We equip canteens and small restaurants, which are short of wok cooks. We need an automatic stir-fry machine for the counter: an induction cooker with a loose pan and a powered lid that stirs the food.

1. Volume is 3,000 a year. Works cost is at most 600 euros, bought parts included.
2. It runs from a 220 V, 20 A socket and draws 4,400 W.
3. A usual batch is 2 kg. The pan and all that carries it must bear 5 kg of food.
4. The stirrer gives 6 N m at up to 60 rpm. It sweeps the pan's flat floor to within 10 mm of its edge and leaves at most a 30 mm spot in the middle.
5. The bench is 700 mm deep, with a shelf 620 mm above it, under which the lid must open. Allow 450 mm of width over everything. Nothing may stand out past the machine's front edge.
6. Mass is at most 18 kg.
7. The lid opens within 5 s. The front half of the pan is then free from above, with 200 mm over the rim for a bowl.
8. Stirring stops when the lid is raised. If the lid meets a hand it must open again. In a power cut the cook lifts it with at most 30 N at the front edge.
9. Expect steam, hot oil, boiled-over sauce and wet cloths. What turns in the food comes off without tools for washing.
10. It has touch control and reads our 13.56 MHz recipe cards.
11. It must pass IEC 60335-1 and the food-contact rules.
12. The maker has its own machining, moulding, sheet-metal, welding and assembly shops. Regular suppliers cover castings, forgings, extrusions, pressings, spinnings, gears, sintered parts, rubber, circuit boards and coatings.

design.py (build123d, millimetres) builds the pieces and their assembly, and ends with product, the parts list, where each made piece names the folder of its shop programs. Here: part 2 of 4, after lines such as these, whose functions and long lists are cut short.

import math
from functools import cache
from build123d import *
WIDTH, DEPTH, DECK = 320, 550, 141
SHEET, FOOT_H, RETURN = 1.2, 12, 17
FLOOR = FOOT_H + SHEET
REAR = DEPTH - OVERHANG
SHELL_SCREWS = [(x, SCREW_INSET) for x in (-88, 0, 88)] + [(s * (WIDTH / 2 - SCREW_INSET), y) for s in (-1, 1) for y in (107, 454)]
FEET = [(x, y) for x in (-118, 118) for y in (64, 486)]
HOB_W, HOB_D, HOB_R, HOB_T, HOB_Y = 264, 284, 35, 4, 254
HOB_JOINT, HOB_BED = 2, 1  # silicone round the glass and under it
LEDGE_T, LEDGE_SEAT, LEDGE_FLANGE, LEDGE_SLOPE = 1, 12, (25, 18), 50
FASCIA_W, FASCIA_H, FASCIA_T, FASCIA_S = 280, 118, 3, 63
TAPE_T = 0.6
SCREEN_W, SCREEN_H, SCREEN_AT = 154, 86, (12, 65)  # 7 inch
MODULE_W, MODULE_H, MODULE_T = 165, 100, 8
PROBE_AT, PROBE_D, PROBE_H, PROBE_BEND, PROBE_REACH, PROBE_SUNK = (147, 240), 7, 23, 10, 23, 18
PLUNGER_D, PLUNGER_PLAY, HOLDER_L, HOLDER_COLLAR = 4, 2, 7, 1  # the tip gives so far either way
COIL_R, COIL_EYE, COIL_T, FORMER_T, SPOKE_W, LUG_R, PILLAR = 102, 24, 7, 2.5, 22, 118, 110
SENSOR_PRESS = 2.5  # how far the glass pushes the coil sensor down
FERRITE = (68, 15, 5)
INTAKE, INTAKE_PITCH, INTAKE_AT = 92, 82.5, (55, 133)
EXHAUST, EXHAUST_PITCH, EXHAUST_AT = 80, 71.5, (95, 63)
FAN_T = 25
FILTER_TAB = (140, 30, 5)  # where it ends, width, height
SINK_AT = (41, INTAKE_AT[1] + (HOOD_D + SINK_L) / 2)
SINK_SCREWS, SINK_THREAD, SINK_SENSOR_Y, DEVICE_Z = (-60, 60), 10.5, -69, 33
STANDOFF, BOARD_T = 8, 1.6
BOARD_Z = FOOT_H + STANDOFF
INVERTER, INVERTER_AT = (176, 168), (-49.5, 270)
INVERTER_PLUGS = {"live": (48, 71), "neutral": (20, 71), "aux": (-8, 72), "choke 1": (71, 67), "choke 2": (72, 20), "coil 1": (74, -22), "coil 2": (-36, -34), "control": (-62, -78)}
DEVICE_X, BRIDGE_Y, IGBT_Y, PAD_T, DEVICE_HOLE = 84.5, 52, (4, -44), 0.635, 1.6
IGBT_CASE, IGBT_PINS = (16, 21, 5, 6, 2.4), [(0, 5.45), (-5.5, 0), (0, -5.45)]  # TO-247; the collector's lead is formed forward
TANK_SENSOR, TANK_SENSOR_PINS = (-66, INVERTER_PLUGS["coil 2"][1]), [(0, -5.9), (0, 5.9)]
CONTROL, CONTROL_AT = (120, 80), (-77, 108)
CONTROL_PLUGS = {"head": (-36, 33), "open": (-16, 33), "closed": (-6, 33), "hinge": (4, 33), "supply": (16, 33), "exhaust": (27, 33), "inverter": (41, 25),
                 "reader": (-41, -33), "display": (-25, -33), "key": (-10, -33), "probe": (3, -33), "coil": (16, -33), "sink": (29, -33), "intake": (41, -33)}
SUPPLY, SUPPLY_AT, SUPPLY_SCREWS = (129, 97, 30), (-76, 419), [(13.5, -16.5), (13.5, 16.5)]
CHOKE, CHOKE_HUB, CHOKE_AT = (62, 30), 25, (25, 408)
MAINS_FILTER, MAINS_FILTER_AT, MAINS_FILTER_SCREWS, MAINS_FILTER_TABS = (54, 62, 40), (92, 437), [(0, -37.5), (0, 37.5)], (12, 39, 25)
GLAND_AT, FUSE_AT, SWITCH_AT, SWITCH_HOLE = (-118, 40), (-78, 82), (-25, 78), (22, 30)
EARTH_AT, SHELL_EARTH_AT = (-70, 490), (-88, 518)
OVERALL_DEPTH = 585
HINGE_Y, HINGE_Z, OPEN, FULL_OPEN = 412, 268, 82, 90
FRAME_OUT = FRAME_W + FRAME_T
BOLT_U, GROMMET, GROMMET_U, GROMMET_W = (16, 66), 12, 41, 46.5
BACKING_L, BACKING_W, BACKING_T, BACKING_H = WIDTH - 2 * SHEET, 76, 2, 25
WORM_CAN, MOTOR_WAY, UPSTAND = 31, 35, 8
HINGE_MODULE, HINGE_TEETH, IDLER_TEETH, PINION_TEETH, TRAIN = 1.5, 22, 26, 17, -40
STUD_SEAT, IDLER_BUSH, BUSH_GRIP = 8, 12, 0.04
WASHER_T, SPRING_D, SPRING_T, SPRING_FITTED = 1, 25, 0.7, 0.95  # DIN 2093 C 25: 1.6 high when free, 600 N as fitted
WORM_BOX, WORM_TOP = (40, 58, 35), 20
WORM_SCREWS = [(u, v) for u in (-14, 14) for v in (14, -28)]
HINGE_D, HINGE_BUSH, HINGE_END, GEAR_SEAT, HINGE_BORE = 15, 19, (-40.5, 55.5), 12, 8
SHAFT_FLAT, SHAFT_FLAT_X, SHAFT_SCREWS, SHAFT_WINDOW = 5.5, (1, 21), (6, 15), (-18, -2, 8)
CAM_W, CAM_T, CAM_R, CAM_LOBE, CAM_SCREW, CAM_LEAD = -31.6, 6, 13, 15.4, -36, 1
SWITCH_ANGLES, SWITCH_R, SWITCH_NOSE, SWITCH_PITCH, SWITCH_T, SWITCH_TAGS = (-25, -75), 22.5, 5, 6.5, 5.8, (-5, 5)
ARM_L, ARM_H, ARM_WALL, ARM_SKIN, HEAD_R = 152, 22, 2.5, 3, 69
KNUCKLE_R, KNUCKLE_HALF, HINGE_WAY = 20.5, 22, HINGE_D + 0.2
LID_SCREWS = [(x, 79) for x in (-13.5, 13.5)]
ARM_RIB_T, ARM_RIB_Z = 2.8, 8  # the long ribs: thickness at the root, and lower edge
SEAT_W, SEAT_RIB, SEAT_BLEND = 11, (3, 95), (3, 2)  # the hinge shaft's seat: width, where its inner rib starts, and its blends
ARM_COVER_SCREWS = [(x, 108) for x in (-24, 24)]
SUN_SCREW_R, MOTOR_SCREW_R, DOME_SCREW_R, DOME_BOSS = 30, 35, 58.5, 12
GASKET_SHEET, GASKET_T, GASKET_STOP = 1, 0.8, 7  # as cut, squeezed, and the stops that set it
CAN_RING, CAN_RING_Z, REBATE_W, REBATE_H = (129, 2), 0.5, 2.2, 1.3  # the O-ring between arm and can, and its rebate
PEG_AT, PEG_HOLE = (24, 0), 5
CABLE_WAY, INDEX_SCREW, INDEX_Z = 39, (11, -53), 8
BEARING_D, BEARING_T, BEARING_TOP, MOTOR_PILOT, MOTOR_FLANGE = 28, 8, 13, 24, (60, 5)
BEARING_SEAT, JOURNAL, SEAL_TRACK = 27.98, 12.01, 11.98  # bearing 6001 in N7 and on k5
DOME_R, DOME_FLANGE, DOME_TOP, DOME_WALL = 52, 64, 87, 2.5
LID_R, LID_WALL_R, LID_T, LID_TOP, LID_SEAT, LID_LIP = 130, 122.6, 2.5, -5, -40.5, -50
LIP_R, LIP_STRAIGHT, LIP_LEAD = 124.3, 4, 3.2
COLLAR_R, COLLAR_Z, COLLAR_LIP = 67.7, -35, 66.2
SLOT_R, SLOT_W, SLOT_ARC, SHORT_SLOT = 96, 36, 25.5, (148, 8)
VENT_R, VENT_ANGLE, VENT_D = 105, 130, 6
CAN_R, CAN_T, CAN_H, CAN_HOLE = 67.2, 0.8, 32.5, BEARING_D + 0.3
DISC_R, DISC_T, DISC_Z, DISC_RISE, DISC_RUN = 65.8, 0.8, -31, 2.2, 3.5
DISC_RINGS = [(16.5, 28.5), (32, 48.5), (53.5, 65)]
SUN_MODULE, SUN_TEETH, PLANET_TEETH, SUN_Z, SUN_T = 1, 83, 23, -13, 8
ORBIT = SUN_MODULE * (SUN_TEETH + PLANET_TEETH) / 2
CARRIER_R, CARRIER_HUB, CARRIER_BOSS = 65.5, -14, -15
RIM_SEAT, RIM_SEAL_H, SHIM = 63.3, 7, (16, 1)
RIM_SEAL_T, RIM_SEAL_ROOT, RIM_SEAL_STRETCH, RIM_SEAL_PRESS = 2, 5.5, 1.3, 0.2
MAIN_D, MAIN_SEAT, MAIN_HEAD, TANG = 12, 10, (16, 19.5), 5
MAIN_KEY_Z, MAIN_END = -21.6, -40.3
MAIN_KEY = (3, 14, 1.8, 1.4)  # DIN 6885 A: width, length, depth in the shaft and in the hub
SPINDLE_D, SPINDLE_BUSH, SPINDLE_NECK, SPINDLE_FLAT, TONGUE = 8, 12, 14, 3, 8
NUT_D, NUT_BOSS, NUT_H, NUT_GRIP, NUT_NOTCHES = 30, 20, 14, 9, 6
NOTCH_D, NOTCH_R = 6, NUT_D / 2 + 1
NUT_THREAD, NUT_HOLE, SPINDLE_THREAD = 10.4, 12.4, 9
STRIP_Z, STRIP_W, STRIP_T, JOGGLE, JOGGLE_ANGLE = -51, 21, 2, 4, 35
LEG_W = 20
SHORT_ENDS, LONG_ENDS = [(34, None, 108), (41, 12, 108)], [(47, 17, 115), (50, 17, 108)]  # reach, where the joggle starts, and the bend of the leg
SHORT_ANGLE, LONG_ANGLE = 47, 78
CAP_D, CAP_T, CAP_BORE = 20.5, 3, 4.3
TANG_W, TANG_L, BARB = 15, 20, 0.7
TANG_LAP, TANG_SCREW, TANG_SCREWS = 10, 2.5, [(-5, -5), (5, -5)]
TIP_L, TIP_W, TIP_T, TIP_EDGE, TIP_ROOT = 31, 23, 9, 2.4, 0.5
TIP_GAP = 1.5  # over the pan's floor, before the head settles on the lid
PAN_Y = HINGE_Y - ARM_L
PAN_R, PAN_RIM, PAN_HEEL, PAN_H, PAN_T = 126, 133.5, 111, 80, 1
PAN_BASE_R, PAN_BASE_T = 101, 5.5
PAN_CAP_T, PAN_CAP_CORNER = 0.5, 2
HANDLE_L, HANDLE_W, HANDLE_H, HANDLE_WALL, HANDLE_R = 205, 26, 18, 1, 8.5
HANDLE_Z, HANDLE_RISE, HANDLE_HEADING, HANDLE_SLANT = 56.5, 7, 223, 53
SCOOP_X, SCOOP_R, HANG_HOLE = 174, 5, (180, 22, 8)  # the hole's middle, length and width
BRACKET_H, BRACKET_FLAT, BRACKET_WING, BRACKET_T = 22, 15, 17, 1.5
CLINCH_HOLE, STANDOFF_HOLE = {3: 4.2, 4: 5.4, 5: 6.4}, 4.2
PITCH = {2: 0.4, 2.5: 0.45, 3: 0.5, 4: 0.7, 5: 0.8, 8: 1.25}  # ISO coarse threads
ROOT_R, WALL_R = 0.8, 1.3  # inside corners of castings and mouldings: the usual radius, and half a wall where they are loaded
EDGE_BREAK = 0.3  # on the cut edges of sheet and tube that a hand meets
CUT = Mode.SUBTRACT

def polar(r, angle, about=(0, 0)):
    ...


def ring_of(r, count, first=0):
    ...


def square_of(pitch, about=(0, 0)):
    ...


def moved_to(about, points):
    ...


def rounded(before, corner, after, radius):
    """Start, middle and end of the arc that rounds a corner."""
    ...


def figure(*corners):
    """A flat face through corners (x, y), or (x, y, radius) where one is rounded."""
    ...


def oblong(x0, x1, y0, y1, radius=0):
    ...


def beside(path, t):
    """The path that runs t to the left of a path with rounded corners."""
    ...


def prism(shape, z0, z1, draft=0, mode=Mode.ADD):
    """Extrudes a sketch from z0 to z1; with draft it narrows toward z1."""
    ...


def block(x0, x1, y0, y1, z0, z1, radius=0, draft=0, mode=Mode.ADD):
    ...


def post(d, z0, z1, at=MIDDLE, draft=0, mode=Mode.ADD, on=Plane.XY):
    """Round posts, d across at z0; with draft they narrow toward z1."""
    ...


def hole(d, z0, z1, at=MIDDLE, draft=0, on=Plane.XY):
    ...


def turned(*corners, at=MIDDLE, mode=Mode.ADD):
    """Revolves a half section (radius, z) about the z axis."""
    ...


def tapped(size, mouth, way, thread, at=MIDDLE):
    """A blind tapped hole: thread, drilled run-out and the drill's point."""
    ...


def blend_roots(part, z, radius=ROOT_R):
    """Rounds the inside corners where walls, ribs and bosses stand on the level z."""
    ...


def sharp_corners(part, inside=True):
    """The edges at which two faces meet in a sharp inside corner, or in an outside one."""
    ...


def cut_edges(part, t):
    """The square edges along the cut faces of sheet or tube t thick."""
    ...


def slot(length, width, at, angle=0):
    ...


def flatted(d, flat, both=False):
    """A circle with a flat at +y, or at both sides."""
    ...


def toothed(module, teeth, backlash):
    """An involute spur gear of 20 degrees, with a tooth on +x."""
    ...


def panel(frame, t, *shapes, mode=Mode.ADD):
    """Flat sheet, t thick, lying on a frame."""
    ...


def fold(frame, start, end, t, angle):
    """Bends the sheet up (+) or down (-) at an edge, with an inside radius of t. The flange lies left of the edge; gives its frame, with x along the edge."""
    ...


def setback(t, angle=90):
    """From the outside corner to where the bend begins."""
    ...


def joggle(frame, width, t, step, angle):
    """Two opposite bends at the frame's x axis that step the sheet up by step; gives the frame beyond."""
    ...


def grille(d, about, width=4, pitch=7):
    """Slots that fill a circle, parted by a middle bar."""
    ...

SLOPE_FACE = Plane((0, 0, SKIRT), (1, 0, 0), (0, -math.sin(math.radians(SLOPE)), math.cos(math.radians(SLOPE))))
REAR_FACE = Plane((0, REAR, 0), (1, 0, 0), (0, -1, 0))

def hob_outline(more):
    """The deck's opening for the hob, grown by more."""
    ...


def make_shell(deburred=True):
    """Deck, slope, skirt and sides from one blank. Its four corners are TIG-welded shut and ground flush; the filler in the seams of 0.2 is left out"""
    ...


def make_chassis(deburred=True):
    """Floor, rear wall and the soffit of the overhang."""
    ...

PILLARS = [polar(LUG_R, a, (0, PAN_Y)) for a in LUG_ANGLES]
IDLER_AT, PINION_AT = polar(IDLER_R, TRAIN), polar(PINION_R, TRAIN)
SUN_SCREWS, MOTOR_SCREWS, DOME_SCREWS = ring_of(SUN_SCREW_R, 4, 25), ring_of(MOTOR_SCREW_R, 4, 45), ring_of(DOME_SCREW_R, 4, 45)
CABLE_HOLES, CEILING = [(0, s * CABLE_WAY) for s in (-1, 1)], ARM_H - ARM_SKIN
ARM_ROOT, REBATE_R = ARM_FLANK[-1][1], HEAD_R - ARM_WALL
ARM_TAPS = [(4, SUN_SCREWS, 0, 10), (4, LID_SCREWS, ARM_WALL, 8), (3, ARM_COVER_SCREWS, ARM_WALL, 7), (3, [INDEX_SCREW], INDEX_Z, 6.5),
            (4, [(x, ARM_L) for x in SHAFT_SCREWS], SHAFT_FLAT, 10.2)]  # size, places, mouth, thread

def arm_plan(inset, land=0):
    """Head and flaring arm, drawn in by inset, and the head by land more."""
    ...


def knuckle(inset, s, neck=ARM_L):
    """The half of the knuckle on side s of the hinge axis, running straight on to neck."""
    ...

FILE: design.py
@cache
def arm_outside():
    with BuildPart(mode=Mode.PRIVATE) as skin:
        prism(arm_plan(0), 0, ARM_H, 1.5)
        fillet(skin.faces().sort_by(Axis.Z)[-1].edges(), 3)
        add(knuckle(0, 1, ARM_ROOT - 8))
    return skin.part


@cache
def arm_room():
    with BuildPart(mode=Mode.PRIVATE) as room:
        prism(arm_plan(ARM_WALL, REBATE_W), 0, CEILING, 2)
        fillet(room.faces().sort_by(Axis.Z)[-1].edges(), 1.5)
        post(2 * REBATE_R, 0, REBATE_H, draft=2)
        add(knuckle(ARM_WALL, 1, ARM_ROOT - 8))
    return room.part


def seat_plan():
    """The hinge shaft's seat, with two ribs that bring it the head's moment through the neck"""
    (inner, start), (outer, boss), (wide, narrow) = SEAT_RIB, LID_SCREWS[1], SEAT_BLEND
    rib, front, back, wall, end = ARM_RIB_T / 2, ARM_L - SEAT_W / 2, ARM_L + SEAT_W / 2, KNUCKLE_HALF - ARM_WALL, SHAFT_FLAT_X[1]
    return figure((inner - rib, back, wide), (inner - rib, start, WALL_R), (inner + rib, start, WALL_R), (inner + rib, front, wide),
                  (outer - rib, front, wide), (outer - rib, boss, WALL_R), (outer + rib, boss, WALL_R), (outer + rib, front, narrow),
                  (wall, front, narrow), (wall, front - 2 * narrow), (end, front - 2 * narrow), (end, back + 2 * wide), (wall, back + 2 * wide), (wall, back, wide))


@cache
def arm_casting():
    """The arm as it leaves the die, with cored leads for its tapped holes."""
    web = CEILING + 1
    with BuildPart(mode=Mode.PRIVATE) as arm:
        add(arm_outside())
        add(arm_room(), mode=CUT)
        post(BEARING_D + 8, web, 0, draft=1.5)
        for angle in range(45, 360, 90):
            prism(Rot(0, 0, angle) * oblong(BEARING_D / 2 + 2, HEAD_R - 2, -1.4, 1.4), web, DOME_BOSS + 1, 2)
        for x, y in LID_SCREWS:
            block(x - ARM_RIB_T / 2, x + ARM_RIB_T / 2, 25, y if x > 0 else ARM_ROOT - 1, CEILING + 0.5, ARM_RIB_Z, draft=2)
        prism(seat_plan(), CEILING + 0.5, SHAFT_FLAT, 1.5)
        add(arm_outside(), mode=Mode.INTERSECT)
        post(8.6, web, 0, SUN_SCREWS, 1.5)
        post(8.6, web, ARM_WALL, LID_SCREWS, 1.5)
        post(7.4, web, ARM_WALL, ARM_COVER_SCREWS, 1.5)
        post(7.4, web, INDEX_Z, [INDEX_SCREW], 1.5)
        post(8.6, web, DOME_BOSS, MOTOR_SCREWS, 1.5)
        for angle in range(45, 360, 90):
            prism(Rot(0, 0, angle) * figure((DOME_SCREW_R - 4.3, -4.3, 4.3), (REBATE_R, -4.3), (REBATE_R, 4.3), (DOME_SCREW_R - 4.3, 4.3, 4.3)), web, DOME_BOSS, 1.5)
        post(GASKET_STOP, ARM_H, ARM_H + GASKET_T, DOME_SCREWS, 5)
        blend_roots(arm.part, CEILING)
        hole(HINGE_WAY, KNUCKLE_HALF - ARM_WALL - 0.5, KNUCKLE_HALF + 1, [(ARM_L, 0)], on=Plane.YZ)
        hole(HINGE_WAY, ARM_WALL + 0.5 - KNUCKLE_HALF, -KNUCKLE_HALF - 1, [(ARM_L, 0)], on=Plane.YZ)
        hole(BEARING_D - 0.6, 0, BEARING_TOP - 0.4, draft=1.5)
        hole(MOTOR_PILOT - 0.6, BEARING_TOP - 0.4, ARM_H, draft=1.5)
        hole(GROMMET - 1, CEILING, ARM_H, CABLE_HOLES, -2)
        for size, places, mouth, thread in ARM_TAPS:
            if size == 4:
                hole(3, mouth, mouth + 9, places, 1.5)
    return arm.part


def make_arm():
    with BuildPart() as arm:
        add(arm_casting())
        turned((0, 0), (BEARING_D / 2 + 0.4, 0), (BEARING_SEAT / 2, 0.4), (BEARING_SEAT / 2, BEARING_TOP), (MOTOR_PILOT / 2, BEARING_TOP), (MOTOR_PILOT / 2, ARM_H), (0, ARM_H), mode=CUT)
        for size, places, mouth, thread in ARM_TAPS:
            tapped(size, mouth, 1, thread, places)
        hole(GROMMET, CEILING, ARM_H, CABLE_HOLES)
        hole(4, DOME_BOSS, ARM_H + GASKET_T, DOME_SCREWS + MOTOR_SCREWS)
    return arm.part


def make_arm_cover():
    """Closes the arm and the lower half of the knuckle, and carries the can's O-ring across the neck; its two posts carry the lid."""
    with BuildPart(mode=Mode.PRIVATE) as room:
        add(knuckle(ARM_WALL, -1))
        fillet(room.edges().filter_by(GeomType.LINE, reverse=True), WALL_R)
    with BuildPart() as cover:
        prism(arm_plan(ARM_WALL + 0.3, REBATE_W), 0, ARM_WALL, 2)
        hole(2 * (REBATE_R - REBATE_W), 0, ARM_WALL)
        hole(2 * REBATE_R, 0, REBATE_H, draft=2)
        block(ARM_WALL + 0.3 - KNUCKLE_HALF, KNUCKLE_HALF - ARM_WALL - 0.3, ARM_ROOT - 8, ARM_L - KNUCKLE_R + ARM_WALL, 0, ARM_WALL, draft=2)
        add(knuckle(0, -1))
        add(room.part, mode=CUT)
        post(9.5, 0, LID_TOP, LID_SCREWS, 1.5)
        fillet(sharp_corners(cover.part).filter_by(lambda edge: edge.center().Z < REBATE_H / 2 and edge.length > 2 * ARM_WALL), WALL_R)
        hole(HINGE_WAY, -KNUCKLE_HALF - 1, KNUCKLE_HALF + 1, [(ARM_L, 0)], on=Plane.YZ)
        hole(4.5, LID_TOP, ARM_WALL, LID_SCREWS)
        hole(3.4, 0, ARM_WALL, ARM_COVER_SCREWS)
    return cover.part


DOME_FOOT = ARM_H + GASKET_T
DOME_PATH = [(DOME_FLANGE, DOME_FOOT), (DOME_R - DOME_WALL, DOME_FOOT, 3.5), (39, DOME_TOP - DOME_WALL, 13), (0, DOME_TOP - DOME_WALL)]


def make_motor_cover():
    with BuildPart() as cover:
        turned(*DOME_PATH, *beside(DOME_PATH, -DOME_WALL)[::-1])
        hole(4.5, DOME_FOOT, DOME_FOOT + DOME_WALL, DOME_SCREWS)
    return cover.part


def make_cover_gasket():
    """Seals the motor cover to the arm"""
    with BuildPart() as gasket:
        post(2 * DOME_FLANGE, 0, GASKET_SHEET)
        hole(2 * DOME_R + 1, 0, GASKET_SHEET)
        hole(GASKET_STOP + 0.5, 0, GASKET_SHEET, DOME_SCREWS)
    return gasket.part


CAN_PATH = [(0, 0), (CAN_R, 0, 3.2), (CAN_R, -CAN_H)]


def make_gear_can():
    with BuildPart() as can:
        turned(*CAN_PATH, *beside(CAN_PATH, -CAN_T)[::-1])
        hole(CAN_HOLE, 0, -CAN_T)
        hole(4.5, 0, -CAN_T, SUN_SCREWS)
        hole(PEG_HOLE, 0, -CAN_T, [PEG_AT])
    return can.part


BEARING_FOOT = BEARING_TOP - 2 * BEARING_T
SUN_WEB, SEAL_D, SEAL_T = -CAN_T - 3, 22, 5
SUN_RIM = SUN_MODULE * SUN_TEETH / 2 - 4
MAIN_SHOULDER = CARRIER_HUB + SHIM[1]


def make_sun_gear():
    """Stands still, pegged to the can; its hub centres on the lower bearing, keeps it in and holds the lip seal"""
    with BuildPart() as sun:
        prism(toothed(SUN_MODULE, SUN_TEETH, 0.25), SUN_Z, SUN_Z + SUN_T)
        hole(2 * SUN_RIM + 2, SUN_Z, SUN_Z + SUN_T)
        turned((BEARING_D / 2 + 0.05, -CAN_T), (SUN_RIM + 2.4, -CAN_T), (SUN_RIM + 2.6, SUN_Z + SUN_T), (SUN_RIM + 2, SUN_Z + SUN_T), (SUN_RIM + 2, SUN_Z), (SUN_RIM, SUN_Z),
               (SUN_RIM - 0.2, SUN_WEB, WALL_R), (17, SUN_WEB, WALL_R), (15.5, -5.5), (13.8, -6, WALL_R), (13.6, SUN_Z + 0.5), (SEAL_D / 2 + 0.4, SUN_Z + 0.5), (SEAL_D / 2, SUN_Z + 1),
               (SEAL_D / 2, SUN_Z + 1 + SEAL_T), (SEAL_D / 2 - 0.5, SUN_Z + 1 + SEAL_T), (SEAL_D / 2 - 0.6, BEARING_FOOT), (BEARING_D / 2 + 0.05, BEARING_FOOT))
        hole(4.5, -CAN_T, SUN_WEB, SUN_SCREWS)
        post(PEG_HOLE - 0.3, -CAN_T, 0, [PEG_AT], 2)
    return sun.part


def main_shaft_section():
    track, r, seat, head = SEAL_TRACK / 2, JOURNAL / 2, MAIN_SEAT / 2 - 0.01, MAIN_HEAD[0] / 2
    return [(3.2, MAIN_END), (4, MAIN_END + 0.8), (4, DISC_Z - 1), (3.1, DISC_Z - 1), (3.1, DISC_Z + 1.5), (seat - 0.4, DISC_Z + 1.5), (seat, DISC_Z + 1.9), (seat, MAIN_SHOULDER),
            (track - 0.2, MAIN_SHOULDER), (track, MAIN_SHOULDER + 0.7), (track, BEARING_FOOT - 1.15), (4.5, BEARING_FOOT - 1.15), (4.5, BEARING_FOOT), (r, BEARING_FOOT), (r, BEARING_TOP),
            (head, BEARING_TOP), (head, MAIN_HEAD[1] - 0.4), (head - 0.4, MAIN_HEAD[1])]


def make_main_shaft():
    """Slotted for the gearmotor's tang, keyed for the carrier, M8 for the hub nut"""
    with BuildPart() as shaft:
        turned((0, MAIN_END), *main_shaft_section(), (0, MAIN_HEAD[1]))
        block(-9, 9, -TANG / 2 - 0.05, TANG / 2 + 0.05, BEARING_TOP + 1, MAIN_HEAD[1], mode=CUT)
        panel(Plane.YZ.offset(MAIN_SEAT / 2 - MAIN_KEY[2]), 3, slot(MAIN_KEY[1], MAIN_KEY[0], (0, MAIN_KEY_Z), 90), mode=CUT)
    return shaft.part


SPINDLES = [(-ORBIT, 0), (ORBIT, 0)]
MAGNET_AT, MAGNET_Z = (0, -ORBIT), -3


def carrier_cores():
    """The cored leads of its bores, and the hollow of the magnet's post"""
    with BuildPart(mode=Mode.PRIVATE) as cores:
        post(MAIN_SEAT - 0.5, DISC_Z, CARRIER_HUB, draft=1.5)
        post(SPINDLE_BUSH - 0.5, DISC_Z, CARRIER_BOSS, SPINDLES, 1.5)
        post(5.5, DISC_Z, MAGNET_Z - 5.5, [MAGNET_AT], 1.5)
    return cores.part


@cache
def carrier_casting():
    """A ribbed plate whose rim holds the seal in the gear can under a flange"""
    top, flange = DISC_Z + 3, DISC_Z + RIM_SEAL_H
    with BuildPart(mode=Mode.PRIVATE) as carrier:
        turned((0, DISC_Z), (RIM_SEAT - 0.15, DISC_Z), (RIM_SEAT, flange), (CARRIER_R, flange), (CARRIER_R, flange + 3), (RIM_SEAT - 2.2, flange + 3), (RIM_SEAT - 2.5, top), (0, top))
        post(MAIN_SEAT + 10, top, CARRIER_HUB, draft=1.5)
        post(SPINDLE_BUSH + 7.5, top, CARRIER_BOSS, SPINDLES, 1.5)
        post(10, top, MAGNET_Z, [MAGNET_AT], 1)
        for angle in range(0, 360, 45):
            prism(Rot(0, 0, angle) * oblong(7, ORBIT - 7 if angle % 180 == 0 else RIM_SEAT - 1, -1.3, 1.3), top, DISC_Z + 9, 2)
        for angle in (0, 180):
            prism(Rot(0, 0, angle) * oblong(ORBIT + 1, RIM_SEAT - 1, -8.7, 8.7), top, DISC_Z + 9.5, 2)
        blend_roots(carrier.part, top)
        add(carrier_cores(), mode=CUT)
        hole(6.25, MAGNET_Z, MAGNET_Z - 3, [MAGNET_AT], 2)
    return carrier.part


def make_carrier():
    with BuildPart() as carrier:
        add(carrier_casting())
        hole(MAIN_SEAT, DISC_Z, CARRIER_HUB)
        hole(SPINDLE_BUSH, DISC_Z, CARRIER_BOSS, SPINDLES)
        block(0, MAIN_SEAT / 2 + MAIN_KEY[3], -MAIN_KEY[0] / 2, MAIN_KEY[0] / 2, DISC_Z, CARRIER_HUB, mode=CUT)
    return carrier.part


RIM_SEAL_BORE = RIM_SEAT - RIM_SEAL_STRETCH
RIM_SEAL_BACK, RIM_SEAL_LIP = RIM_SEAL_BORE + RIM_SEAL_T, CAN_R - CAN_T + RIM_SEAL_PRESS
RIM_SEAL_SECTION = [(RIM_SEAL_BORE, 0.5), (RIM_SEAL_BACK - 0.4, -0.4), (RIM_SEAL_BACK, -0.4), (RIM_SEAL_BACK, RIM_SEAL_ROOT), (RIM_SEAL_LIP - 0.5, 1.6), (RIM_SEAL_LIP, 1.9),
                    (RIM_SEAL_BACK, RIM_SEAL_H), (RIM_SEAL_BORE, RIM_SEAL_H)]


def make_rim_seal():
    """At its moulded size. Stretched onto the carrier, it grips even in steam: its lip runs in the gear can and its heel bears on the disc's edge"""
    with BuildPart() as seal:
        turned(*RIM_SEAL_SECTION)
    return seal.part


def disc_relief(z, reach=DISC_R):
    """All that lies above the disc's embossed face, whose floor is at z."""
    low, run = z - DISC_RISE, DISC_RUN
    beads = [c for a, b in DISC_RINGS for c in ((a, z, 2.5), (a + run, low, 2.5), (b - run, low, 2.5), (b, z, 2.5))]
    with BuildPart(mode=Mode.PRIVATE) as relief:
        turned((0, z), *beads, (reach, z), (reach, 15), (0, 15))
        groove = figure((-1.5, z), (1.5, z), (1.5 + 2 * run, z - 2 * DISC_RISE), (-1.5 - 2 * run, z - 2 * DISC_RISE))
        for across in (Plane.XZ, Plane.YZ):
            extrude(across * groove, (DISC_RINGS[1][1] + DISC_RINGS[2][0]) / 2, both=True, mode=CUT)
        turned((0, z), (11, z), (11 + 2 * run, z - 2 * DISC_RISE), (0, z - 2 * DISC_RISE), at=SPINDLES, mode=CUT)
    return relief.part


DISC_HOLES = [(8.4, (0, 0)), *[(16.4, at) for at in SPINDLES]]


def make_disc():
    with BuildPart() as disc:
        add(disc_relief(-DISC_T))
        add(disc_relief(0, DISC_R + 1), mode=CUT)
        for d, at in DISC_HOLES:
            hole(d, 0, -DISC_T, [at])
    return disc.part


NUT_SECTION = [(NUT_D / 2 - 0.4, 0), (NUT_D / 2, 0.4), (NUT_D / 2, NUT_GRIP - 1.5), (NUT_D / 2 - 1.5, NUT_GRIP), (NUT_BOSS / 2, NUT_GRIP), (NUT_BOSS / 2, NUT_H - 0.8), (NUT_BOSS / 2 - 0.8, NUT_H)]


def make_hub_nut():
    with BuildPart() as nut:
        turned((0, 0), *NUT_SECTION, (0, NUT_H))
        hole(NOTCH_D, 0, NUT_GRIP, ring_of(NOTCH_R, NUT_NOTCHES))
        hole(8, 0, NUT_THREAD)
        hole(6.8, 0, NUT_HOLE)
    return nut.part


PLANET_Z = CARRIER_BOSS + 2.1
PLANET_CLIP = PLANET_Z + SUN_T + 0.1
SPINDLE_SHOULDER, SPINDLE_END = DISC_Z - 2.2, STRIP_Z - STRIP_T + 0.2


def make_planet():
    with BuildPart() as planet:
        prism(toothed(SUN_MODULE, PLANET_TEETH, 0.06), 0, SUN_T)
        prism(flatted(SPINDLE_D + 0.08, SPINDLE_FLAT + 0.1), 0, SUN_T, mode=CUT)
    return planet.part


def spindle_section():
    r, neck, clip = SPINDLE_D / 2 - 0.02, SPINDLE_NECK / 2, PLANET_CLIP
    return [(neck - 0.3, SPINDLE_END), (neck, SPINDLE_END + 0.3), (neck, SPINDLE_SHOULDER - 0.3), (neck - 0.3, SPINDLE_SHOULDER), (r, SPINDLE_SHOULDER), (r, clip), (3, clip), (3, clip + 0.75),
            (r, clip + 0.75), (r, clip + 1.9), (r - 0.4, clip + 2.3)]


def make_scraper_shaft():
    """A flat for the planet, a tongue and an M4 hole for the scraper"""
    section = spindle_section()
    with BuildPart() as shaft:
        turned((0, SPINDLE_END), *section, (0, section[-1][1]))
        block(-5, 5, SPINDLE_FLAT, 5, PLANET_Z, 0, mode=CUT)
        for s in (-1, 1):
            block(-8, 8, s * TONGUE / 2, s * 8, SPINDLE_END, STRIP_Z, mode=CUT)
        tapped(4, SPINDLE_END, 1, SPINDLE_THREAD)
    return shaft.part


PAN_Z = DECK + PAN_BASE_T
TIP_DEPTH = HINGE_Z + STRIP_Z - (PAN_Z + PAN_T) - TIP_GAP
TANG_FLANK = [(TANG_W / 2, 0, 0.8), *[c for y in (6, 12) for c in ((TANG_W / 2, y), (TANG_W / 2 + BARB, y + 0.5), (TANG_W / 2, y + 4))], (TANG_W / 2, TANG_L, 3)]


@cache
def scraper(*ends):
    """A strip whose two legs are bent off opposite edges; z runs toward the pan. Gives the strip and the seats of its tangs, at the inside of the legs' ends."""
    t, half, seats = STRIP_T, STRIP_W / 2, []
    with BuildPart(mode=Mode.PRIVATE) as strip:
        for s, (reach, step_at, bend) in zip((-1, 1), ends):
            frame = Plane((0, s * half, 0), (0, -s, 0))
            panel(frame, t, oblong(0, STRIP_W, 0, step_at or reach - LEG_W))
            frame = frame.shift_origin(frame.from_local_coords((0, step_at or reach - LEG_W)))
            if step_at:
                frame = joggle(frame, STRIP_W, t, JOGGLE, JOGGLE_ANGLE)
            run = reach - abs(frame.origin.X)
            panel(frame, t, figure((0, 0), (STRIP_W, 0), (STRIP_W, run), (0, run, 3)))
            leg = fold(frame, (STRIP_W, run), (STRIP_W, run - LEG_W), t, bend)
            edge = leg.from_local_coords((0, TIP_ROOT + TIP_L, t + (t - TIP_EDGE) / 2))
            length = round((TIP_DEPTH - edge.Z) / math.sin(math.radians(bend)), 1)
            panel(leg, t, figure((0, 0), (LEG_W, 0), (LEG_W, length, 1), (0, length, 1)))
            seat = Plane(leg.from_local_coords((LEG_W / 2, length, t)), leg.x_dir, leg.z_dir)
            hole(TANG_SCREW, 0, -t, TANG_SCREWS, on=seat)
            seats.append(seat.location)
        prism(flatted(SPINDLE_NECK + 0.2, TONGUE / 2 + 0.1, True), 0, t, mode=CUT)
    return strip.part, seats


def make_short_scraper():
    with BuildPart() as strip:
        add(scraper(*SHORT_ENDS)[0])
    return strip.part


def make_long_scraper():
    with BuildPart() as strip:
        add(scraper(*LONG_ENDS)[0])
    return strip.part


def make_tang():
    """The barbed blade in a tip, by which it is screwed to its leg."""
    flank = [(LEG_W / 2, -TANG_LAP, 1), (LEG_W / 2, 0, 1), *TANG_FLANK]
    with BuildPart() as tang:
        prism(figure(*[(k * x, y, *r) for k in (1, -1) for x, y, *r in flank[::k]]), 0, STRIP_T)
        hole(TANG_SCREW + 0.2, 0, STRIP_T, TANG_SCREWS)
    return tang.part


def paddle():
    """The faceted outside of a tip."""
    w, t, mid = TIP_W / 2, TIP_T / 2, STRIP_T / 2
    with BuildPart(mode=Mode.PRIVATE) as tip:
        prism(figure((1 - w, 0, 1.5), (w - 1, 0, 1.5), (w, 9), (w - 0.5, TIP_L, 8), (0.5 - w, TIP_L, 8), (-w, 9)), mid - t, mid + t)
        flank = figure((0, mid - 2.7), (9, mid - t), (TIP_L, mid - TIP_EDGE / 2), (TIP_L, mid + TIP_EDGE / 2), (9, mid + t), (0, mid + 2.7))
        extrude(Plane.YZ * flank, w + 1, both=True, mode=Mode.INTERSECT)
        facets = figure(*[(s * x, mid + s * z) for s in (1, -1) for x, z in ((w + 0.5, -1.2), (w + 0.5, 1.2), (w - 5, t + 0.5), (5 - w, t + 0.5))])
        extrude(Plane.XZ * facets, TIP_L + 1, both=True, mode=Mode.INTERSECT)
    return tip.part


def tip_pocket(mouth=0):
    """Takes the barbed tang"""
    with BuildPart(mode=Mode.PRIVATE) as pocket:
        prism(figure((-TANG_W / 2, mouth), (TANG_W / 2, mouth), (TANG_W / 2, TANG_L, 3), (-TANG_W / 2, TANG_L, 3)), 0, STRIP_T)
    return pocket.part


def make_tip():
    with BuildPart() as tip:
        add(paddle())
        add(tip_pocket(), mode=CUT)
    return tip.part


CAP_SECTION = [(CAP_D / 2, 0), (CAP_D / 2, CAP_T - 0.8), (CAP_D / 2 - 0.8, CAP_T)]


def make_cap():
    with BuildPart() as cap:
        turned((CAP_BORE / 2, 0), *CAP_SECTION, (CAP_BORE / 2, CAP_T))
    return cap.part


LID_UNDER = LID_TOP - LID_T
LIP_TIP = LIP_R - LIP_LEAD
LID_OUTSIDE = [(COLLAR_LIP, COLLAR_Z), (COLLAR_LIP + 0.1, -CAN_H - 0.1), (COLLAR_R, -CAN_H - 0.1), (COLLAR_R + 0.6, LID_TOP, 4), (LID_WALL_R - 0.8, LID_TOP, 7), (LID_WALL_R, LID_SEAT + LID_T, 1),
               (LID_R, LID_SEAT + LID_T), (LID_R, LID_SEAT)]
LID_INSIDE = [(LIP_R + 0.1, LID_SEAT, ROOT_R), (LIP_R, LID_SEAT - LIP_STRAIGHT, 3), (LIP_TIP, LID_LIP), (LIP_TIP - 1.1, LID_LIP), (LID_WALL_R - 3.3, LID_UNDER, 4.5),
              (COLLAR_R + 3, LID_UNDER, 1.5), (COLLAR_R + 2.4, COLLAR_Z)]
LID_VENTS = [polar(VENT_R, s * VENT_ANGLE - 90) for s in (-1, 1)]


def lid_slots():
    """Five long slots at a seventh of the circle, and a short one at each side of the arm."""
    spans = [(360 / 7 * k, SLOT_ARC) for k in range(-2, 3)] + [(s * SHORT_SLOT[0], SHORT_SLOT[1]) for s in (-1, 1)]
    with BuildSketch(mode=Mode.PRIVATE) as slots:
        for middle, arc in spans:
            SlotArc(Edge.make_three_point_arc(*[polar(SLOT_R, middle - 90 + k * arc / 2) for k in (-1, 0, 1)]), SLOT_W)
    return slots.sketch


def make_lid():
    """Its tapered lip centres the pan. Its flange on the pan's rim is the head's closed stop: the gear can stands on the lip of its collar."""
    with BuildPart() as lid:
        turned(*LID_OUTSIDE, *LID_INSIDE)
        prism(lid_slots(), LID_UNDER, LID_TOP, mode=CUT)
        hole(VENT_D, LID_UNDER, LID_TOP, LID_VENTS)
        hole(4.5, LID_UNDER, LID_TOP, LID_SCREWS)
    return lid.part


# ---------------------------------------------------------------- pan
PAN_PATH = [(0, 0), (PAN_HEEL, 0, 16), (PAN_R, PAN_H / 2, 80), (PAN_R, PAN_H, 4), (PAN_RIM, PAN_H)]


def make_pan_bowl():
    with BuildPart() as bowl:
        turned(*PAN_PATH, *beside(PAN_PATH, PAN_T)[::-1])
        fillet(cut_edges(bowl.part, PAN_T), EDGE_BREAK)
    return bowl.part


PAN_BASE_PATH = [(0, 0), (PAN_BASE_R, 0, PAN_CAP_CORNER), (PAN_BASE_R, PAN_BASE_T)]


def make_pan_base():
    """A cap of magnetic stainless steel, which the coil heats; it balances the bowl's floor across the core."""
    with BuildPart() as base:
        turned(*PAN_BASE_PATH, *beside(PAN_BASE_PATH, PAN_CAP_T)[::-1])
    return base.part


def make_pan_core():
    """Aluminium that spreads the heat; the blow that bonds it to bowl and cap also spreads it to the cap's wall"""
    with BuildPart() as core:
        with BuildSketch():
            Circle(PAN_BASE_R - PAN_CAP_CORNER)
        extrude(amount=PAN_BASE_T - PAN_CAP_T)
    return core.part


def make_handle_bracket():
    """Its wings lie tangent to the bowl."""
    t, h = BRACKET_T, BRACKET_H / 2
    angle = 2 * math.degrees(math.atan(BRACKET_FLAT / PAN_R))
    flat = BRACKET_FLAT - setback(t, angle) / 2
    with BuildPart() as bracket:
        panel(Plane.XY, t, oblong(-flat, flat, -h, h))
        for s in (-1, 1):
            wing = fold(Plane.XY, (s * flat, s * h), (s * flat, -s * h), t, -angle)
            panel(wing, t, figure((0, 0), (BRACKET_H, 0), (BRACKET_H, BRACKET_WING, 6), (0, BRACKET_WING, 6)))
    return bracket.part


HANDLE_END = HANDLE_L - HANDLE_H / 2 * math.tan(math.radians(HANDLE_SLANT))  # where the slant crosses the axis


def make_handle():
    """Flat oval tube with a hanging slot; its end is cut on the slant, and its lower half scooped away."""
    root, slant = [math.tan(math.radians(a)) * HANDLE_H for a in (HANDLE_RISE, HANDLE_SLANT)]
    with BuildPart() as handle:
        with BuildSketch(Plane.YZ.offset(-10)):
            RectangleRounded(HANDLE_W, HANDLE_H, HANDLE_R)
            RectangleRounded(HANDLE_W - 2 * HANDLE_WALL, HANDLE_H - 2 * HANDLE_WALL, HANDLE_R - HANDLE_WALL, mode=CUT)
        extrude(amount=HANDLE_L + 40)
        ends = figure((-root, -HANDLE_H), (SCOOP_X, -HANDLE_H), (SCOOP_X, 0, SCOOP_R), (HANDLE_END, 0), (HANDLE_END + slant, HANDLE_H), (root, HANDLE_H))
        extrude(Plane.XZ * ends, HANDLE_W, both=True, mode=Mode.INTERSECT)
        prism(slot(*HANG_HOLE[1:], (HANG_HOLE[0], 0)), 0, HANDLE_H, mode=CUT)
        fillet(cut_edges(handle.part, HANDLE_WALL).filter_by_position(Axis.X, HANDLE_L / 2, HANDLE_L + 1), EDGE_BREAK)
    return handle.part


# ---------------------------------------------------------------- bought parts
def make_screw(kind, d, length):
    """Socket cap, button head, cross-recessed pan head or countersunk tapping screw."""
    with BuildPart() as screw:
        if kind == "sunk":
            head, height = 5.5, 0
            turned((0, 0), (head / 2, 0), (d / 2, (d - head) / 2), (d / 2, 2 - length), (0.4, -length), (0, -length))
        else:
            head, height = {"cap": {4: (7, 4), 5: (8.5, 5)}, "button": {2.5: (4.7, 1.4), 4: (7.6, 2.2)}, "pan": {2: (4, 1.6), 3: (5.6, 2.4), 4: (8, 3.1)}}[kind][d]
            crown = {"cap": 0.1, "button": 0.8, "pan": 0.55}[kind] * height
            turned((0, height), (head / 2, height, crown), (head / 2, 0), (d / 2, 0), (d / 2, 0.12 * d - length), (0.38 * d, -length), (0, -length))
        if kind in ("cap", "button"):
            prism(figure(*ring_of(0.43 * d if kind == "cap" else 0.36 * d, 6)), height, height * 0.45, mode=CUT)
        else:
            for w, h in ((0.28 * head, 0.06 * head), (0.06 * head, 0.28 * head)):
                block(-w, w, -h, h, height, height - 0.4 * d, mode=CUT)
    return screw.part

def make_set_screw(d, length):
    with BuildPart() as screw:
        turned((0, 0), (d / 2, 0), (d / 2, 0.5 - length), (d / 2 - 0.5, -length), (0, -length))
        prism(figure(*ring_of(0.29 * d, 6)), 0, -2, mode=CUT)
    return screw.part


def make_hexagon(across, bore, height):
    """A nut or a tapped pillar."""
    with BuildPart() as nut:
        prism(figure(*ring_of(across / math.sqrt(3), 6)), 0, height)
        hole(bore, 0, height)
    return nut.part


def make_lock_nut():
    with BuildPart() as nut:  # ISO 10511 M4
        add(make_hexagon(7, 4, 3.2))
        turned((2, 3.2), (3.3, 3.2), (3.3, 5, 0.5), (2, 5))
    return nut.part


def make_ring(bore, *steps):
    """A bush, washer, clinch nut, standoff, stud or magnet: steps of (diameter, from, to) round a bore."""
    with BuildPart() as ring:
        for d, z0, z1 in steps:
            post(d, z0, z1)
        if bore:
            hole(bore, min(min(s[1:]) for s in steps), max(max(s[1:]) for s in steps))
    return ring.part


def make_e_clip(groove, outside, t):
    with BuildPart() as clip:
        post(outside, 0, t)
        hole(groove, 0, t)
        prism(figure((0, -0.42 * groove), (0.3 * groove, -0.42 * groove), (outside, -0.7 * groove), (outside, 0.7 * groove), (0.3 * groove, 0.42 * groove), (0, 0.42 * groove)), 0, t, mode=CUT)
    return clip.part


def make_o_ring(bore, cord):
    with BuildPart() as ring:
        Torus((bore + cord) / 2, cord / 2)
    return ring.part


def make_disc_spring():
    """Drawn 0.2 into its nut"""
    top = SPRING_FITTED + 0.2
    with BuildPart() as spring:
        turned((SPRING_D / 2, 0), (SPRING_D / 2, SPRING_T), (GEAR_SEAT / 2 + 0.1, top), (GEAR_SEAT / 2 + 0.1, top - SPRING_T))
    return spring.part


def make_grommet(seat, grip, upstand, *ways):
    """Sits in a hole of seat across and grip deep, and is tight round what passes its ways (diameter, places)."""
    with BuildPart() as grommet:
        for d, z0, z1 in ((seat - 1, 0, upstand), (seat + 3, 0, 1.5), (seat, 0, -grip), (seat + 1.4, -grip, -grip - 1.5)):
            post(d, z0, z1)
        for d, at in ways:
            hole(d, -grip - 1.5, upstand, at)
    return grommet.part


def make_key(width, length):
    with BuildPart() as key:  # DIN 6885 A
        prism(slot(length, width, (0, 0)), 0, width)
    return key.part


def make_bearing_outer():
    with BuildPart() as ring:
        turned((8.6, 0.3), (11.5, 0.3), (11.5, 0), (BEARING_D / 2, 0), (BEARING_D / 2, BEARING_T), (11.5, BEARING_T), (11.5, BEARING_T - 0.3), (8.6, BEARING_T - 0.3))
    return ring.part


def make_lip_seal():
    r, outside = MAIN_D / 2, SEAL_D / 2
    ribs = [c for z in (0.5, 2, 3.5) for c in ((outside, z), (outside + 0.2, z + 0.2), (outside, z + 1))]
    with BuildPart() as seal:
        turned((r - 0.3, 3.3), (r + 1.5, 0), (outside, 0), *ribs, (outside, SEAL_T), (outside - 1.5, SEAL_T), (outside - 1.5, 1.5), (r + 2.2, 1.5), (r + 1.2, 4), (r, 4))
    return seal.part


def make_v_ring():
    """Stretched onto the shaft and fitted 6.7 wide, which bends its lip 1 against the disc; the lip is drawn bent"""
    r = SPINDLE_NECK / 2 - 0.2
    with BuildPart() as seal:
        turned((r, -2), (r + 1.2, -2), (r + 3, 0.3), (r + 3.6, 0.3), (r + 2, -2.4), (r + 3.6, -3), (r + 3, -6.7), (r, -6.7))
    return seal.part


def make_foot():
    with BuildPart() as foot:
        turned((2.25, 0), (15, 0), (13.5, -FOOT_H, 2), (6, -FOOT_H), (6, -5), (2.25, -5))
    return foot.part


def make_hob_glass():
    with BuildPart() as glass:
        prism(hob_outline(-HOB_JOINT), 0, -HOB_T)
    return glass.part


def make_hob_seal():
    """The silicone joint round the hob glass and its bed on the ledge, as cured"""
    with BuildPart() as seal:
        prism(hob_outline(0), 0, -HOB_T - HOB_BED)
        prism(hob_outline(-LEDGE_SEAT), 0, -HOB_T - HOB_BED, mode=CUT)
        add(make_hob_glass(), mode=CUT)
    return seal.part


def make_fascia_glass():
    with BuildPart() as glass:
        with BuildSketch():
            with Locations((0, FASCIA_S)):
                RectangleRounded(FASCIA_W, FASCIA_H, 2)
        extrude(amount=FASCIA_T)
    return glass.part


def make_display():
    with BuildPart() as display:
        block(-SCREEN_W / 2, SCREEN_W / 2, -SCREEN_H / 2, SCREEN_H / 2, 0, TAPE_T)
        block(-MODULE_W / 2, MODULE_W / 2, -MODULE_H / 2, MODULE_H / 2, 0, -MODULE_T)
        block(-66, 66, -22, 22, -MODULE_T, -MODULE_T - 3)
        block(-56, -42, -3, 3, -MODULE_T - 3, -MODULE_T - 9)
    return display.part


def make_module(size):
    """A small bought board with its plug."""
    with BuildPart() as module:
        block(-size / 2, size / 2, -size / 2, size / 2, 0, -1.6)
        block(-5, 5, -3, 3, -1.6, -8)
    return module.part


def probe_nose():
    """How far the sensor's round end stands out of the tube when it touches the pan's sloping wall."""
    r, flare = PROBE_D / 2 - 0.1, math.atan2(PAN_R - PAN_HEEL, PAN_H / 2)
    centre = PAN_HEEL + (PROBE_H - PAN_BASE_T) * math.tan(flare) + r / math.cos(flare)
    return PROBE_AT[0] - PROBE_REACH - math.sqrt(centre ** 2 - (PAN_Y - PROBE_AT[1]) ** 2) + r


def make_probe_tip():
    """The sensor's plunger, half pushed in by the pan; its spring lies in the holder."""
    r, stem, tail, head, nose = PROBE_D / 2 - 0.1, PLUNGER_D / 2, -HOLDER_L - PLUNGER_PLAY, HOLDER_COLLAR + PLUNGER_PLAY, probe_nose()
    with BuildPart() as tip:
        turned((0, tail - 0.8), (stem + 0.4, tail - 0.8), (stem + 0.4, tail), (stem, tail), (stem, head), (r, head), (r, nose, r), (0, nose))
    return tip.part


def make_fan(size, pitch):
    r = size / 2
    with BuildPart() as fan:
        block(-r, r, -r, r, 0, FAN_T, 5)
        hole(size - 4, 0, FAN_T)
        hole(4.4, 0, FAN_T, square_of(pitch))
        post(0.4 * size, 0, FAN_T - 2)
        for k in range(4):
            prism(Rot(0, 0, 45 + 90 * k) * oblong(0, r, -1.5, 1.5), 0, 2)
        for k in range(7):
            add(Rot(0, 0, 360 / 7 * k) * Pos(0.31 * size, 0, 13) * Rot(50, 0, 0) * Solid.make_box(0.28 * size, 20, 1.2, Plane((-0.14 * size, -10, -0.6))))
    return fan.part


def make_filter():
    """A magnetic frame with steel mesh, and a tab by which it is pulled down and out to the right."""
    r, (end, width, height) = INTAKE / 2 + 6, FILTER_TAB
    end -= INTAKE_AT[0]
    with BuildPart() as mesh:
        block(-r, r, -r, r, 0, -2, 5)
        block(r, end, -width / 2, width / 2, 0, -2)
        block(end - 2, end, -width / 2, width / 2, 0, -height)
        prism(Sketch(grille(INTAKE - 4, (0, 0), 5)), 0, -2, mode=CUT)
    return mesh.part


def make_supply():
    w, d, h = SUPPLY
    with BuildPart() as supply:
        block(-w / 2, w / 2, -d / 2, d / 2, 0, h)
        block(-w / 2, -w / 2 + 14, -d / 2 + 2, d / 2, 18, h, mode=CUT)
        hole(3, 0, 6, SUPPLY_SCREWS)
    return supply.part


def make_choke():
    (d, h), eye = CHOKE, 12
    with BuildPart() as choke:
        turned((2.25, 0), (d / 2, 0, 3), (d / 2, h, 7), (eye, h, 4), (eye, CHOKE_HUB), (2.25, CHOKE_HUB))
    return choke.part


def make_mains_filter():
    """A steel can with two flanges, by which it is earthed, and two tabs at each end."""
    (w, d, h), (x, y, z), reach = MAINS_FILTER, MAINS_FILTER_TABS, MAINS_FILTER_SCREWS[1][1] + 5
    with BuildPart() as can:
        block(-w / 2, w / 2, -d / 2, d / 2, 0, h, 3)
        block(-10, 10, -reach, reach, 0, 1, 4)
        for s in (-1, 1):
            block(s * x - 3, s * x + 3, -y, y, z - 0.4, z + 0.4)
        hole(4.5, 0, 1, MAINS_FILTER_SCREWS)
    return can.part


def make_tank_sensor():
    """A ring core in a case; one of the coil's leads passes its window."""
    with BuildPart() as sensor:
        block(-5.5, 5.5, -11, 11, 0, 21, 1)
        hole(9.5, -6, 6, [(0, 10)], on=Plane.YZ)
        post(0.8, 0, -BOARD_T - 1, TANK_SENSOR_PINS)
    return sensor.part


def make_gland():
    """M20 x 1.5, with a bend protector."""
    tail = OVERALL_DEPTH - REAR
    with BuildPart() as gland:
        prism(figure(*ring_of(14, 6)), 0, 18)
        turned((0, -9), (10, -9), (10, 18), (7, tail), (0, tail))
        hole(11, -9, tail)
    return gland.part


def make_mains_switch():
    w, h = SWITCH_HOLE
    with BuildPart() as switch:
        block(-w / 2 - 2, w / 2 + 2, -h / 2 - 1.5, h / 2 + 1.5, 0, 2, 1)
        extrude(Plane.YZ * figure((-12, 2), (12, 2), (12, 7), (0, 3.5), (-12, 3)), 9, both=True)
        block(-w / 2 + 0.1, w / 2 - 0.1, -h / 2 + 0.1, h / 2 - 0.1, 0, -20)
        for s in (-1, 1):
            extrude(Plane.YZ * figure((s * (h / 2 - 1), -SHEET), (s * (h / 2 + 0.5), -SHEET), (s * (h / 2 - 0.1), -9), (s * (h / 2 - 1), -9)), 3, both=True)
        for x, y in square_of(12):
            block(x - 3, x + 3, y - 0.4, y + 0.4, -20, -29)
    return switch.part


def make_winding():
    """Two layers of litz wire."""
    turns = 7
    pitch = (COIL_R - COIL_EYE) / turns
    crown = [(COIL_R - pitch * (k + f), COIL_T - drop) for k in range(turns) for f, drop in ((0, 1.2), (0.25, 0), (0.75, 0))]
    with BuildPart() as winding:
        turned((COIL_EYE, 0, 1.5), (COIL_R, 0, 1.5), *crown, (COIL_EYE, COIL_T - 1.2))
    return winding.part


def make_bar(length, width, height):
    with BuildPart() as bar:
        block(-length / 2, length / 2, -width / 2, width / 2, 0, height)
    return bar.part


def make_coil_sensor():
    """A silicone mount that presses thermistor and thermal fuse to the glass."""
    top = DECK - HOB_T + SENSOR_PRESS - (FLOOR + PILLAR + FORMER_T)
    with BuildPart() as sensor:
        turned((0, -FORMER_T - 2), (3.6, -FORMER_T - 2), (4.7, -FORMER_T), (4, -FORMER_T), (4, 0), (13, 0), (13, 3), (8, top - 3), (8, top), (0, top))
    return sensor.part


def make_device(case, pins, pad=0):
    """A power device whose back lies on the heat sink or its pad; its leads are cranked to the board's holes."""
    width, height, thickness, to_hole, to_leads = case
    back, eye = SINK_AT[0] - pad - INVERTER_AT[0] - DEVICE_X, FLOOR + DEVICE_Z - BOARD_Z
    root, foot = back - to_leads, eye + to_hole - height
    with BuildPart() as device:
        block(back - thickness, back, -width / 2, width / 2, foot, foot + height)
        for x, y in pins:
            path = [(root - 0.3, foot + 1), (root - 0.3, foot - 2), (x - 0.3, foot - 2 - (root - x) / 2), (x - 0.3, -1)]
            extrude(Plane.XZ.offset(-y) * figure(*path, *beside(path, 0.6)[::-1]), 0.6, both=True)
        hole(3.4, back - thickness, back, [(0, eye)], on=Plane.YZ)
    return device.part


def make_pad():
    with BuildPart() as pad:
        block(-11, 11, -19, 9, 0, PAD_T)
        hole(3.2, 0, PAD_T)
    return pad.part


def make_lug_sensor():
    with BuildPart() as sensor:
        prism(slot(16, 7, (0, 4.5), 90), 0, 0.8)
        block(-2, 2, 5, 14, 0, 4)
        hole(3.3, 0, 0.8)
    return sensor.part


def make_index_sensor():
    with BuildPart() as sensor:
        block(-INDEX_SCREW[0] - 4, 4, -4, 4, 0, -4, 1)
        hole(3.3, 0, -4)
    return sensor.part


def make_worm_gearmotor():
    w, h, t = WORM_BOX
    with BuildPart() as motor:
        block(-w / 2, w / 2, WORM_TOP - h, WORM_TOP, 0, -t, 4)
        post(12, 0, 2)
        post(WORM_CAN, h - WORM_TOP, h - WORM_TOP + 57, [(0, -t / 2)], on=Plane.XZ)
        hole(4, 0, -8, WORM_SCREWS)
        hole(8.1, 2, -20)
    return motor.part


def make_worm_output():
    with BuildPart() as shaft:
        post(7.98, -20, 23)
        block(-4, 4, 3, 4, 4, 23, mode=CUT)
    return shaft.part


def make_stir_gearmotor():
    """Planetary gearbox with a square flange, flat brushless motor and its driver."""
    half, flange = MOTOR_FLANGE[0] / 2, MOTOR_FLANGE[1]
    with BuildPart() as motor:
        turned((0, -2), (MOTOR_PILOT / 2 - 0.02, -2), (MOTOR_PILOT / 2 - 0.02, 0), (27, 0), (27, 32), (28.5, 32), (28.5, 57, 3), (0, 57))
        for s in (-1, 1):
            block(-6, 6, s * 25, s * 37, 36, 44)
        block(-half, half, -half, half, 0, flange, 5)
        hole(4.5, 0, flange, MOTOR_SCREWS)
        hole(10.1, -2, 20)
    return motor.part


def make_stir_output():
    with BuildPart() as shaft:
        post(10, BEARING_TOP + 1.3 - ARM_H, 20)
        for s in (-1, 1):
            block(-5, 5, s * TANG / 2, s * 5, -2.2, -10, mode=CUT)
    return shaft.part


def make_limit_switch():
    with BuildPart() as switch:
        block(-4.5, 2, -6.4, 6.4, 0, SWITCH_T)
        for y in SWITCH_TAGS:
            block(2, 5, y - 0.4, y + 0.4, 2, 3.8)
        hole(2.1, 0, SWITCH_T, [(0, s * SWITCH_PITCH / 2) for s in (-1, 1)])
        add(make_switch_lever(), mode=CUT)
    return switch.part


def make_switch_lever():
    path = [(-1.5, -5.6), (-5.3, -5.6), (-6.3, SWITCH_NOSE - 3.2), (CAM_R + 0.6 - SWITCH_R, SWITCH_NOSE), (-6.3, SWITCH_NOSE + 3.2)]
    with BuildPart() as lever:
        prism(figure(*path, *beside(path, -0.15)[::-1]), 2.4, SWITCH_T - 0.5)
    return lever.part


# ---------------------------------------------------------------- places
TOWER = Plane((0, HINGE_Y, HINGE_Z), (0, 1, 0), (1, 0, 0)).location
HEAD = Pos(0, HINGE_Y, HINGE_Z) * Rot(-OPEN, 0, 0) * Pos(0, -ARM_L, 0)
SHAFT = TOWER * Rot(0, 0, -OPEN)
PAN = Pos(0, PAN_Y, PAN_Z) * Rot(0, 0, HANDLE_HEADING)
FASCIA, BACK = SLOPE_FACE.location, REAR_FACE.location
COIL = Pos(0, PAN_Y, FLOOR + PILLAR)
PROBE = Pos(*PROBE_AT, DECK)
PROBE_MOUTH = PROBE * Pos(-PROBE_REACH, 0, PROBE_H) * Rot(0, -90, 0)
DOWN = Rot(180, 0, 0)


def meshed(teeth, phase, heading, other):
    """The turn of a gear that lies toward heading and meshes with one turned by phase."""
    return heading + 180 + 180 / other + (heading - phase) * teeth / other


def nearest(phase, pitch, wanted):
    return phase + pitch * round((wanted - phase) / pitch)


def point(place, x=0, y=0, z=0):
    return [round(v, 3) for v in (place * Pos(x, y, z)).position]


def heading(place, x=0, y=0, z=1):
    return [round(v, 6) for v in (place * Pos(x, y, z)).position - place.position]


def run(body, d, *corners, place=Location()):
    """Points and headings of a cable d thick, led round corners at 3.3 diameters."""
    points = [Vector(*c) for c in corners]
    stations = [(points[0], points[1] - points[0])]
    for a, b, c in zip(points, points[1:], points[2:]):
        start, middle, end = rounded(a, b, c, 3.3 * d)
        stations += [(start, b - a), (middle, end - start), (end, c - b)]
    stations.append((points[-1], points[-1] - points[-2]))
    return [[body, point(place, *p), heading(place, *way.normalized())] for p, way in stations]


def cable(d, colour, *runs):
    return {"d": d, "finish": colour + " rubber", "through": [station for r in runs for station in r]}


def lead(d, colour, *corners):
    return cable(d, colour, run("base", d, *corners))


def plug(name, z=BOARD_Z + BOARD_T + 7):
    return (*moved_to(CONTROL_AT, [CONTROL_PLUGS[name]])[0], z)


def terminal(name, z=BOARD_Z + BOARD_T + 7):
    return (*moved_to(INVERTER_AT, [INVERTER_PLUGS[name]])[0], z)


def copies(name, *numbers):
    """copies("Pin", 3) is Pin-1 to Pin-3; copies("Pin", 4, 6) is Pin-4 to Pin-6."""
    return [f"{name}-{k}" for k in range(numbers[0] if len(numbers) > 1 else 1, numbers[-1] + 1)]


def put(what, way=None, travel=40, **more):
    return {"put": [what] if isinstance(what, str) else what, **({"from": way, "travel": travel} if way else {}), **more}


def group(name, *steps):
    return {"group": name, "steps": list(steps)}


def each(names, other, join):
    return [[name, other, join] for name in names]


def thread(d, start, end, male=False, pitch=None):
    return {"male": male, "d": d, "pitch": pitch or PITCH[d], "from": list(start), "to": list(end)}


if __name__ == "__main__":
    hinge_phase = 90 - OPEN
    idler_phase = meshed(HINGE_TEETH, hinge_phase, TRAIN, IDLER_TEETH)
    pinion = TOWER * Pos(*PINION_AT) * Rot(0, 0, nearest(meshed(IDLER_TEETH, idler_phase, TRAIN, PINION_TEETH), 360 / PINION_TEETH, -90))
    idler = TOWER * Pos(*IDLER_AT)
    spindles, strips = [], []
    for at, toward, wanted in zip(SPINDLES, (180, 0), (SHORT_ANGLE, LONG_ANGLE)):
        phase = meshed(SUN_TEETH, 0, toward, PLANET_TEETH)
        turn = nearest(phase, 180 / PLANET_TEETH, wanted)
        spindles.append(HEAD * Pos(*at) * Rot(0, 0, turn + 180 * (round((turn - phase) * PLANET_TEETH / 180) % 2)))
        strips.append(HEAD * Pos(*at, STRIP_Z) * Rot(0, 0, turn) * DOWN)
    tangs = [strip * seat for strip, ends in zip(strips, (SHORT_ENDS, LONG_ENDS)) for seat in scraper(*ends)[1]]
    tips = [place * Pos(0, TIP_ROOT) for place in tangs]
    outward = lambda s, at, w: TOWER * Pos(*at, s * w) * Rot(0 if s > 0 else 180, 0, 0)
    switches = [TOWER * Rot(0, 0, a) * Pos(SWITCH_R, SWITCH_NOSE, -FRAME_OUT) * DOWN for a in SWITCH_ANGLES]
    inverter, sink_face = Pos(*INVERTER_AT, BOARD_Z), Pos(*SINK_AT, FLOOR + DEVICE_Z) * Plane.YZ.location
    exhaust_studs = [BACK * Pos(*at) for at in square_of(EXHAUST_PITCH, EXHAUST_AT)]

    cap_4x8, cap_4x10, cap_4x12, cap_4x20 = [make_screw("cap", 4, n) for n in (8, 10, 12, 20)]
    cap_5x12, cap_5x65 = make_screw("cap", 5, 12), make_screw("cap", 5, 65)
    button_4x10, button_4x16, tang_screw = make_screw("button", 4, 10), make_screw("button", 4, 16), make_screw("button", TANG_SCREW, 2 * STRIP_T)
    pan_2x8, pan_3x6, pan_3x8, pan_3x12, pan_4x10 = [make_screw("pan", *s) for s in ((2, 8), (3, 6), (3, 8), (3, 12), (4, 10))]
    sunk_screw, set_screw, nut, lock_nut = make_screw("sunk", 2.9, 13), make_set_screw(4, 6), make_hexagon(7, 4, 3.2), make_lock_nut()
    clinch_4, clinch_5 = make_ring(4, (7.9, 0, 2), (CLINCH_HOLE[4], -0.9, 0)), make_ring(5, (8.7, 0, 2), (CLINCH_HOLE[5], -0.9, 0))
    standoff, long_stud, short_stud = make_ring(3, (STANDOFF_HOLE, 0, STANDOFF)), make_ring(0, (4, 0, 35)), make_ring(0, (4, 0, 10))
    hinge_bush = make_ring(HINGE_D + 0.02, (23, 0, 2), (HINGE_BUSH + BUSH_GRIP, -6, 0))
    spindle_bush = make_ring(SPINDLE_D + 0.02, (16, 0, 2), (SPINDLE_BUSH + BUSH_GRIP, -6, 0))
    bearing_inner, bearing_outer = make_ring(MAIN_D, (17.1, 0, BEARING_T)), make_bearing_outer()
    clip_6, knuckle_ring = make_e_clip(6, 12, 0.7), make_o_ring(HINGE_D, 1.8)
    foot, pillar, ferrite, igbt, pad = make_foot(), make_hexagon(8, 4, PILLAR), make_bar(*FERRITE), make_device(IGBT_CASE, IGBT_PINS, PAD_T), make_pad()
    switch, lever, planet, spindle, v_ring = make_limit_switch(), make_switch_lever(), make_planet(), make_scraper_shaft(), make_v_ring()
    earth_lug, deck_grip = make_ring(4.3, (12, 0, 1)), SHEET + BACKING_T
    liner = lambda bore, seat, head: make_ring(bore, (head, -1.2, 0), (seat, 0, 8), (seat + 0.5, 2, 3), (seat + 0.5, 5, 6))
    tang, tip, cap = make_tang(), make_tip(), make_cap()
    shell_earth, cam_screw = Pos(*SHELL_EARTH_AT, DECK - SHEET) * DOWN, SHAFT * Pos(0, 0, CAM_W - CAM_T / 2) * Rot(0, 0, CAM_SCREW) * Plane.YZ.location

    assembly = Compound(children=[
        Location() * make_chassis(),  # Chassis-1
        Location() * make_shell(),  # Shell-1
        *[Pos(*at, FLOOR + SHEET) * clinch_4 for at in SHELL_SCREWS],  # Clinch nut M4
        *[Pos(*at, FLOOR) * clinch_4 for at in FEET],  # Clinch nut M4
        *[Pos(*at, FOOT_H) * DOWN * cap_4x8 for at in SHELL_SCREWS + PILLARS],  # Screw M4x8
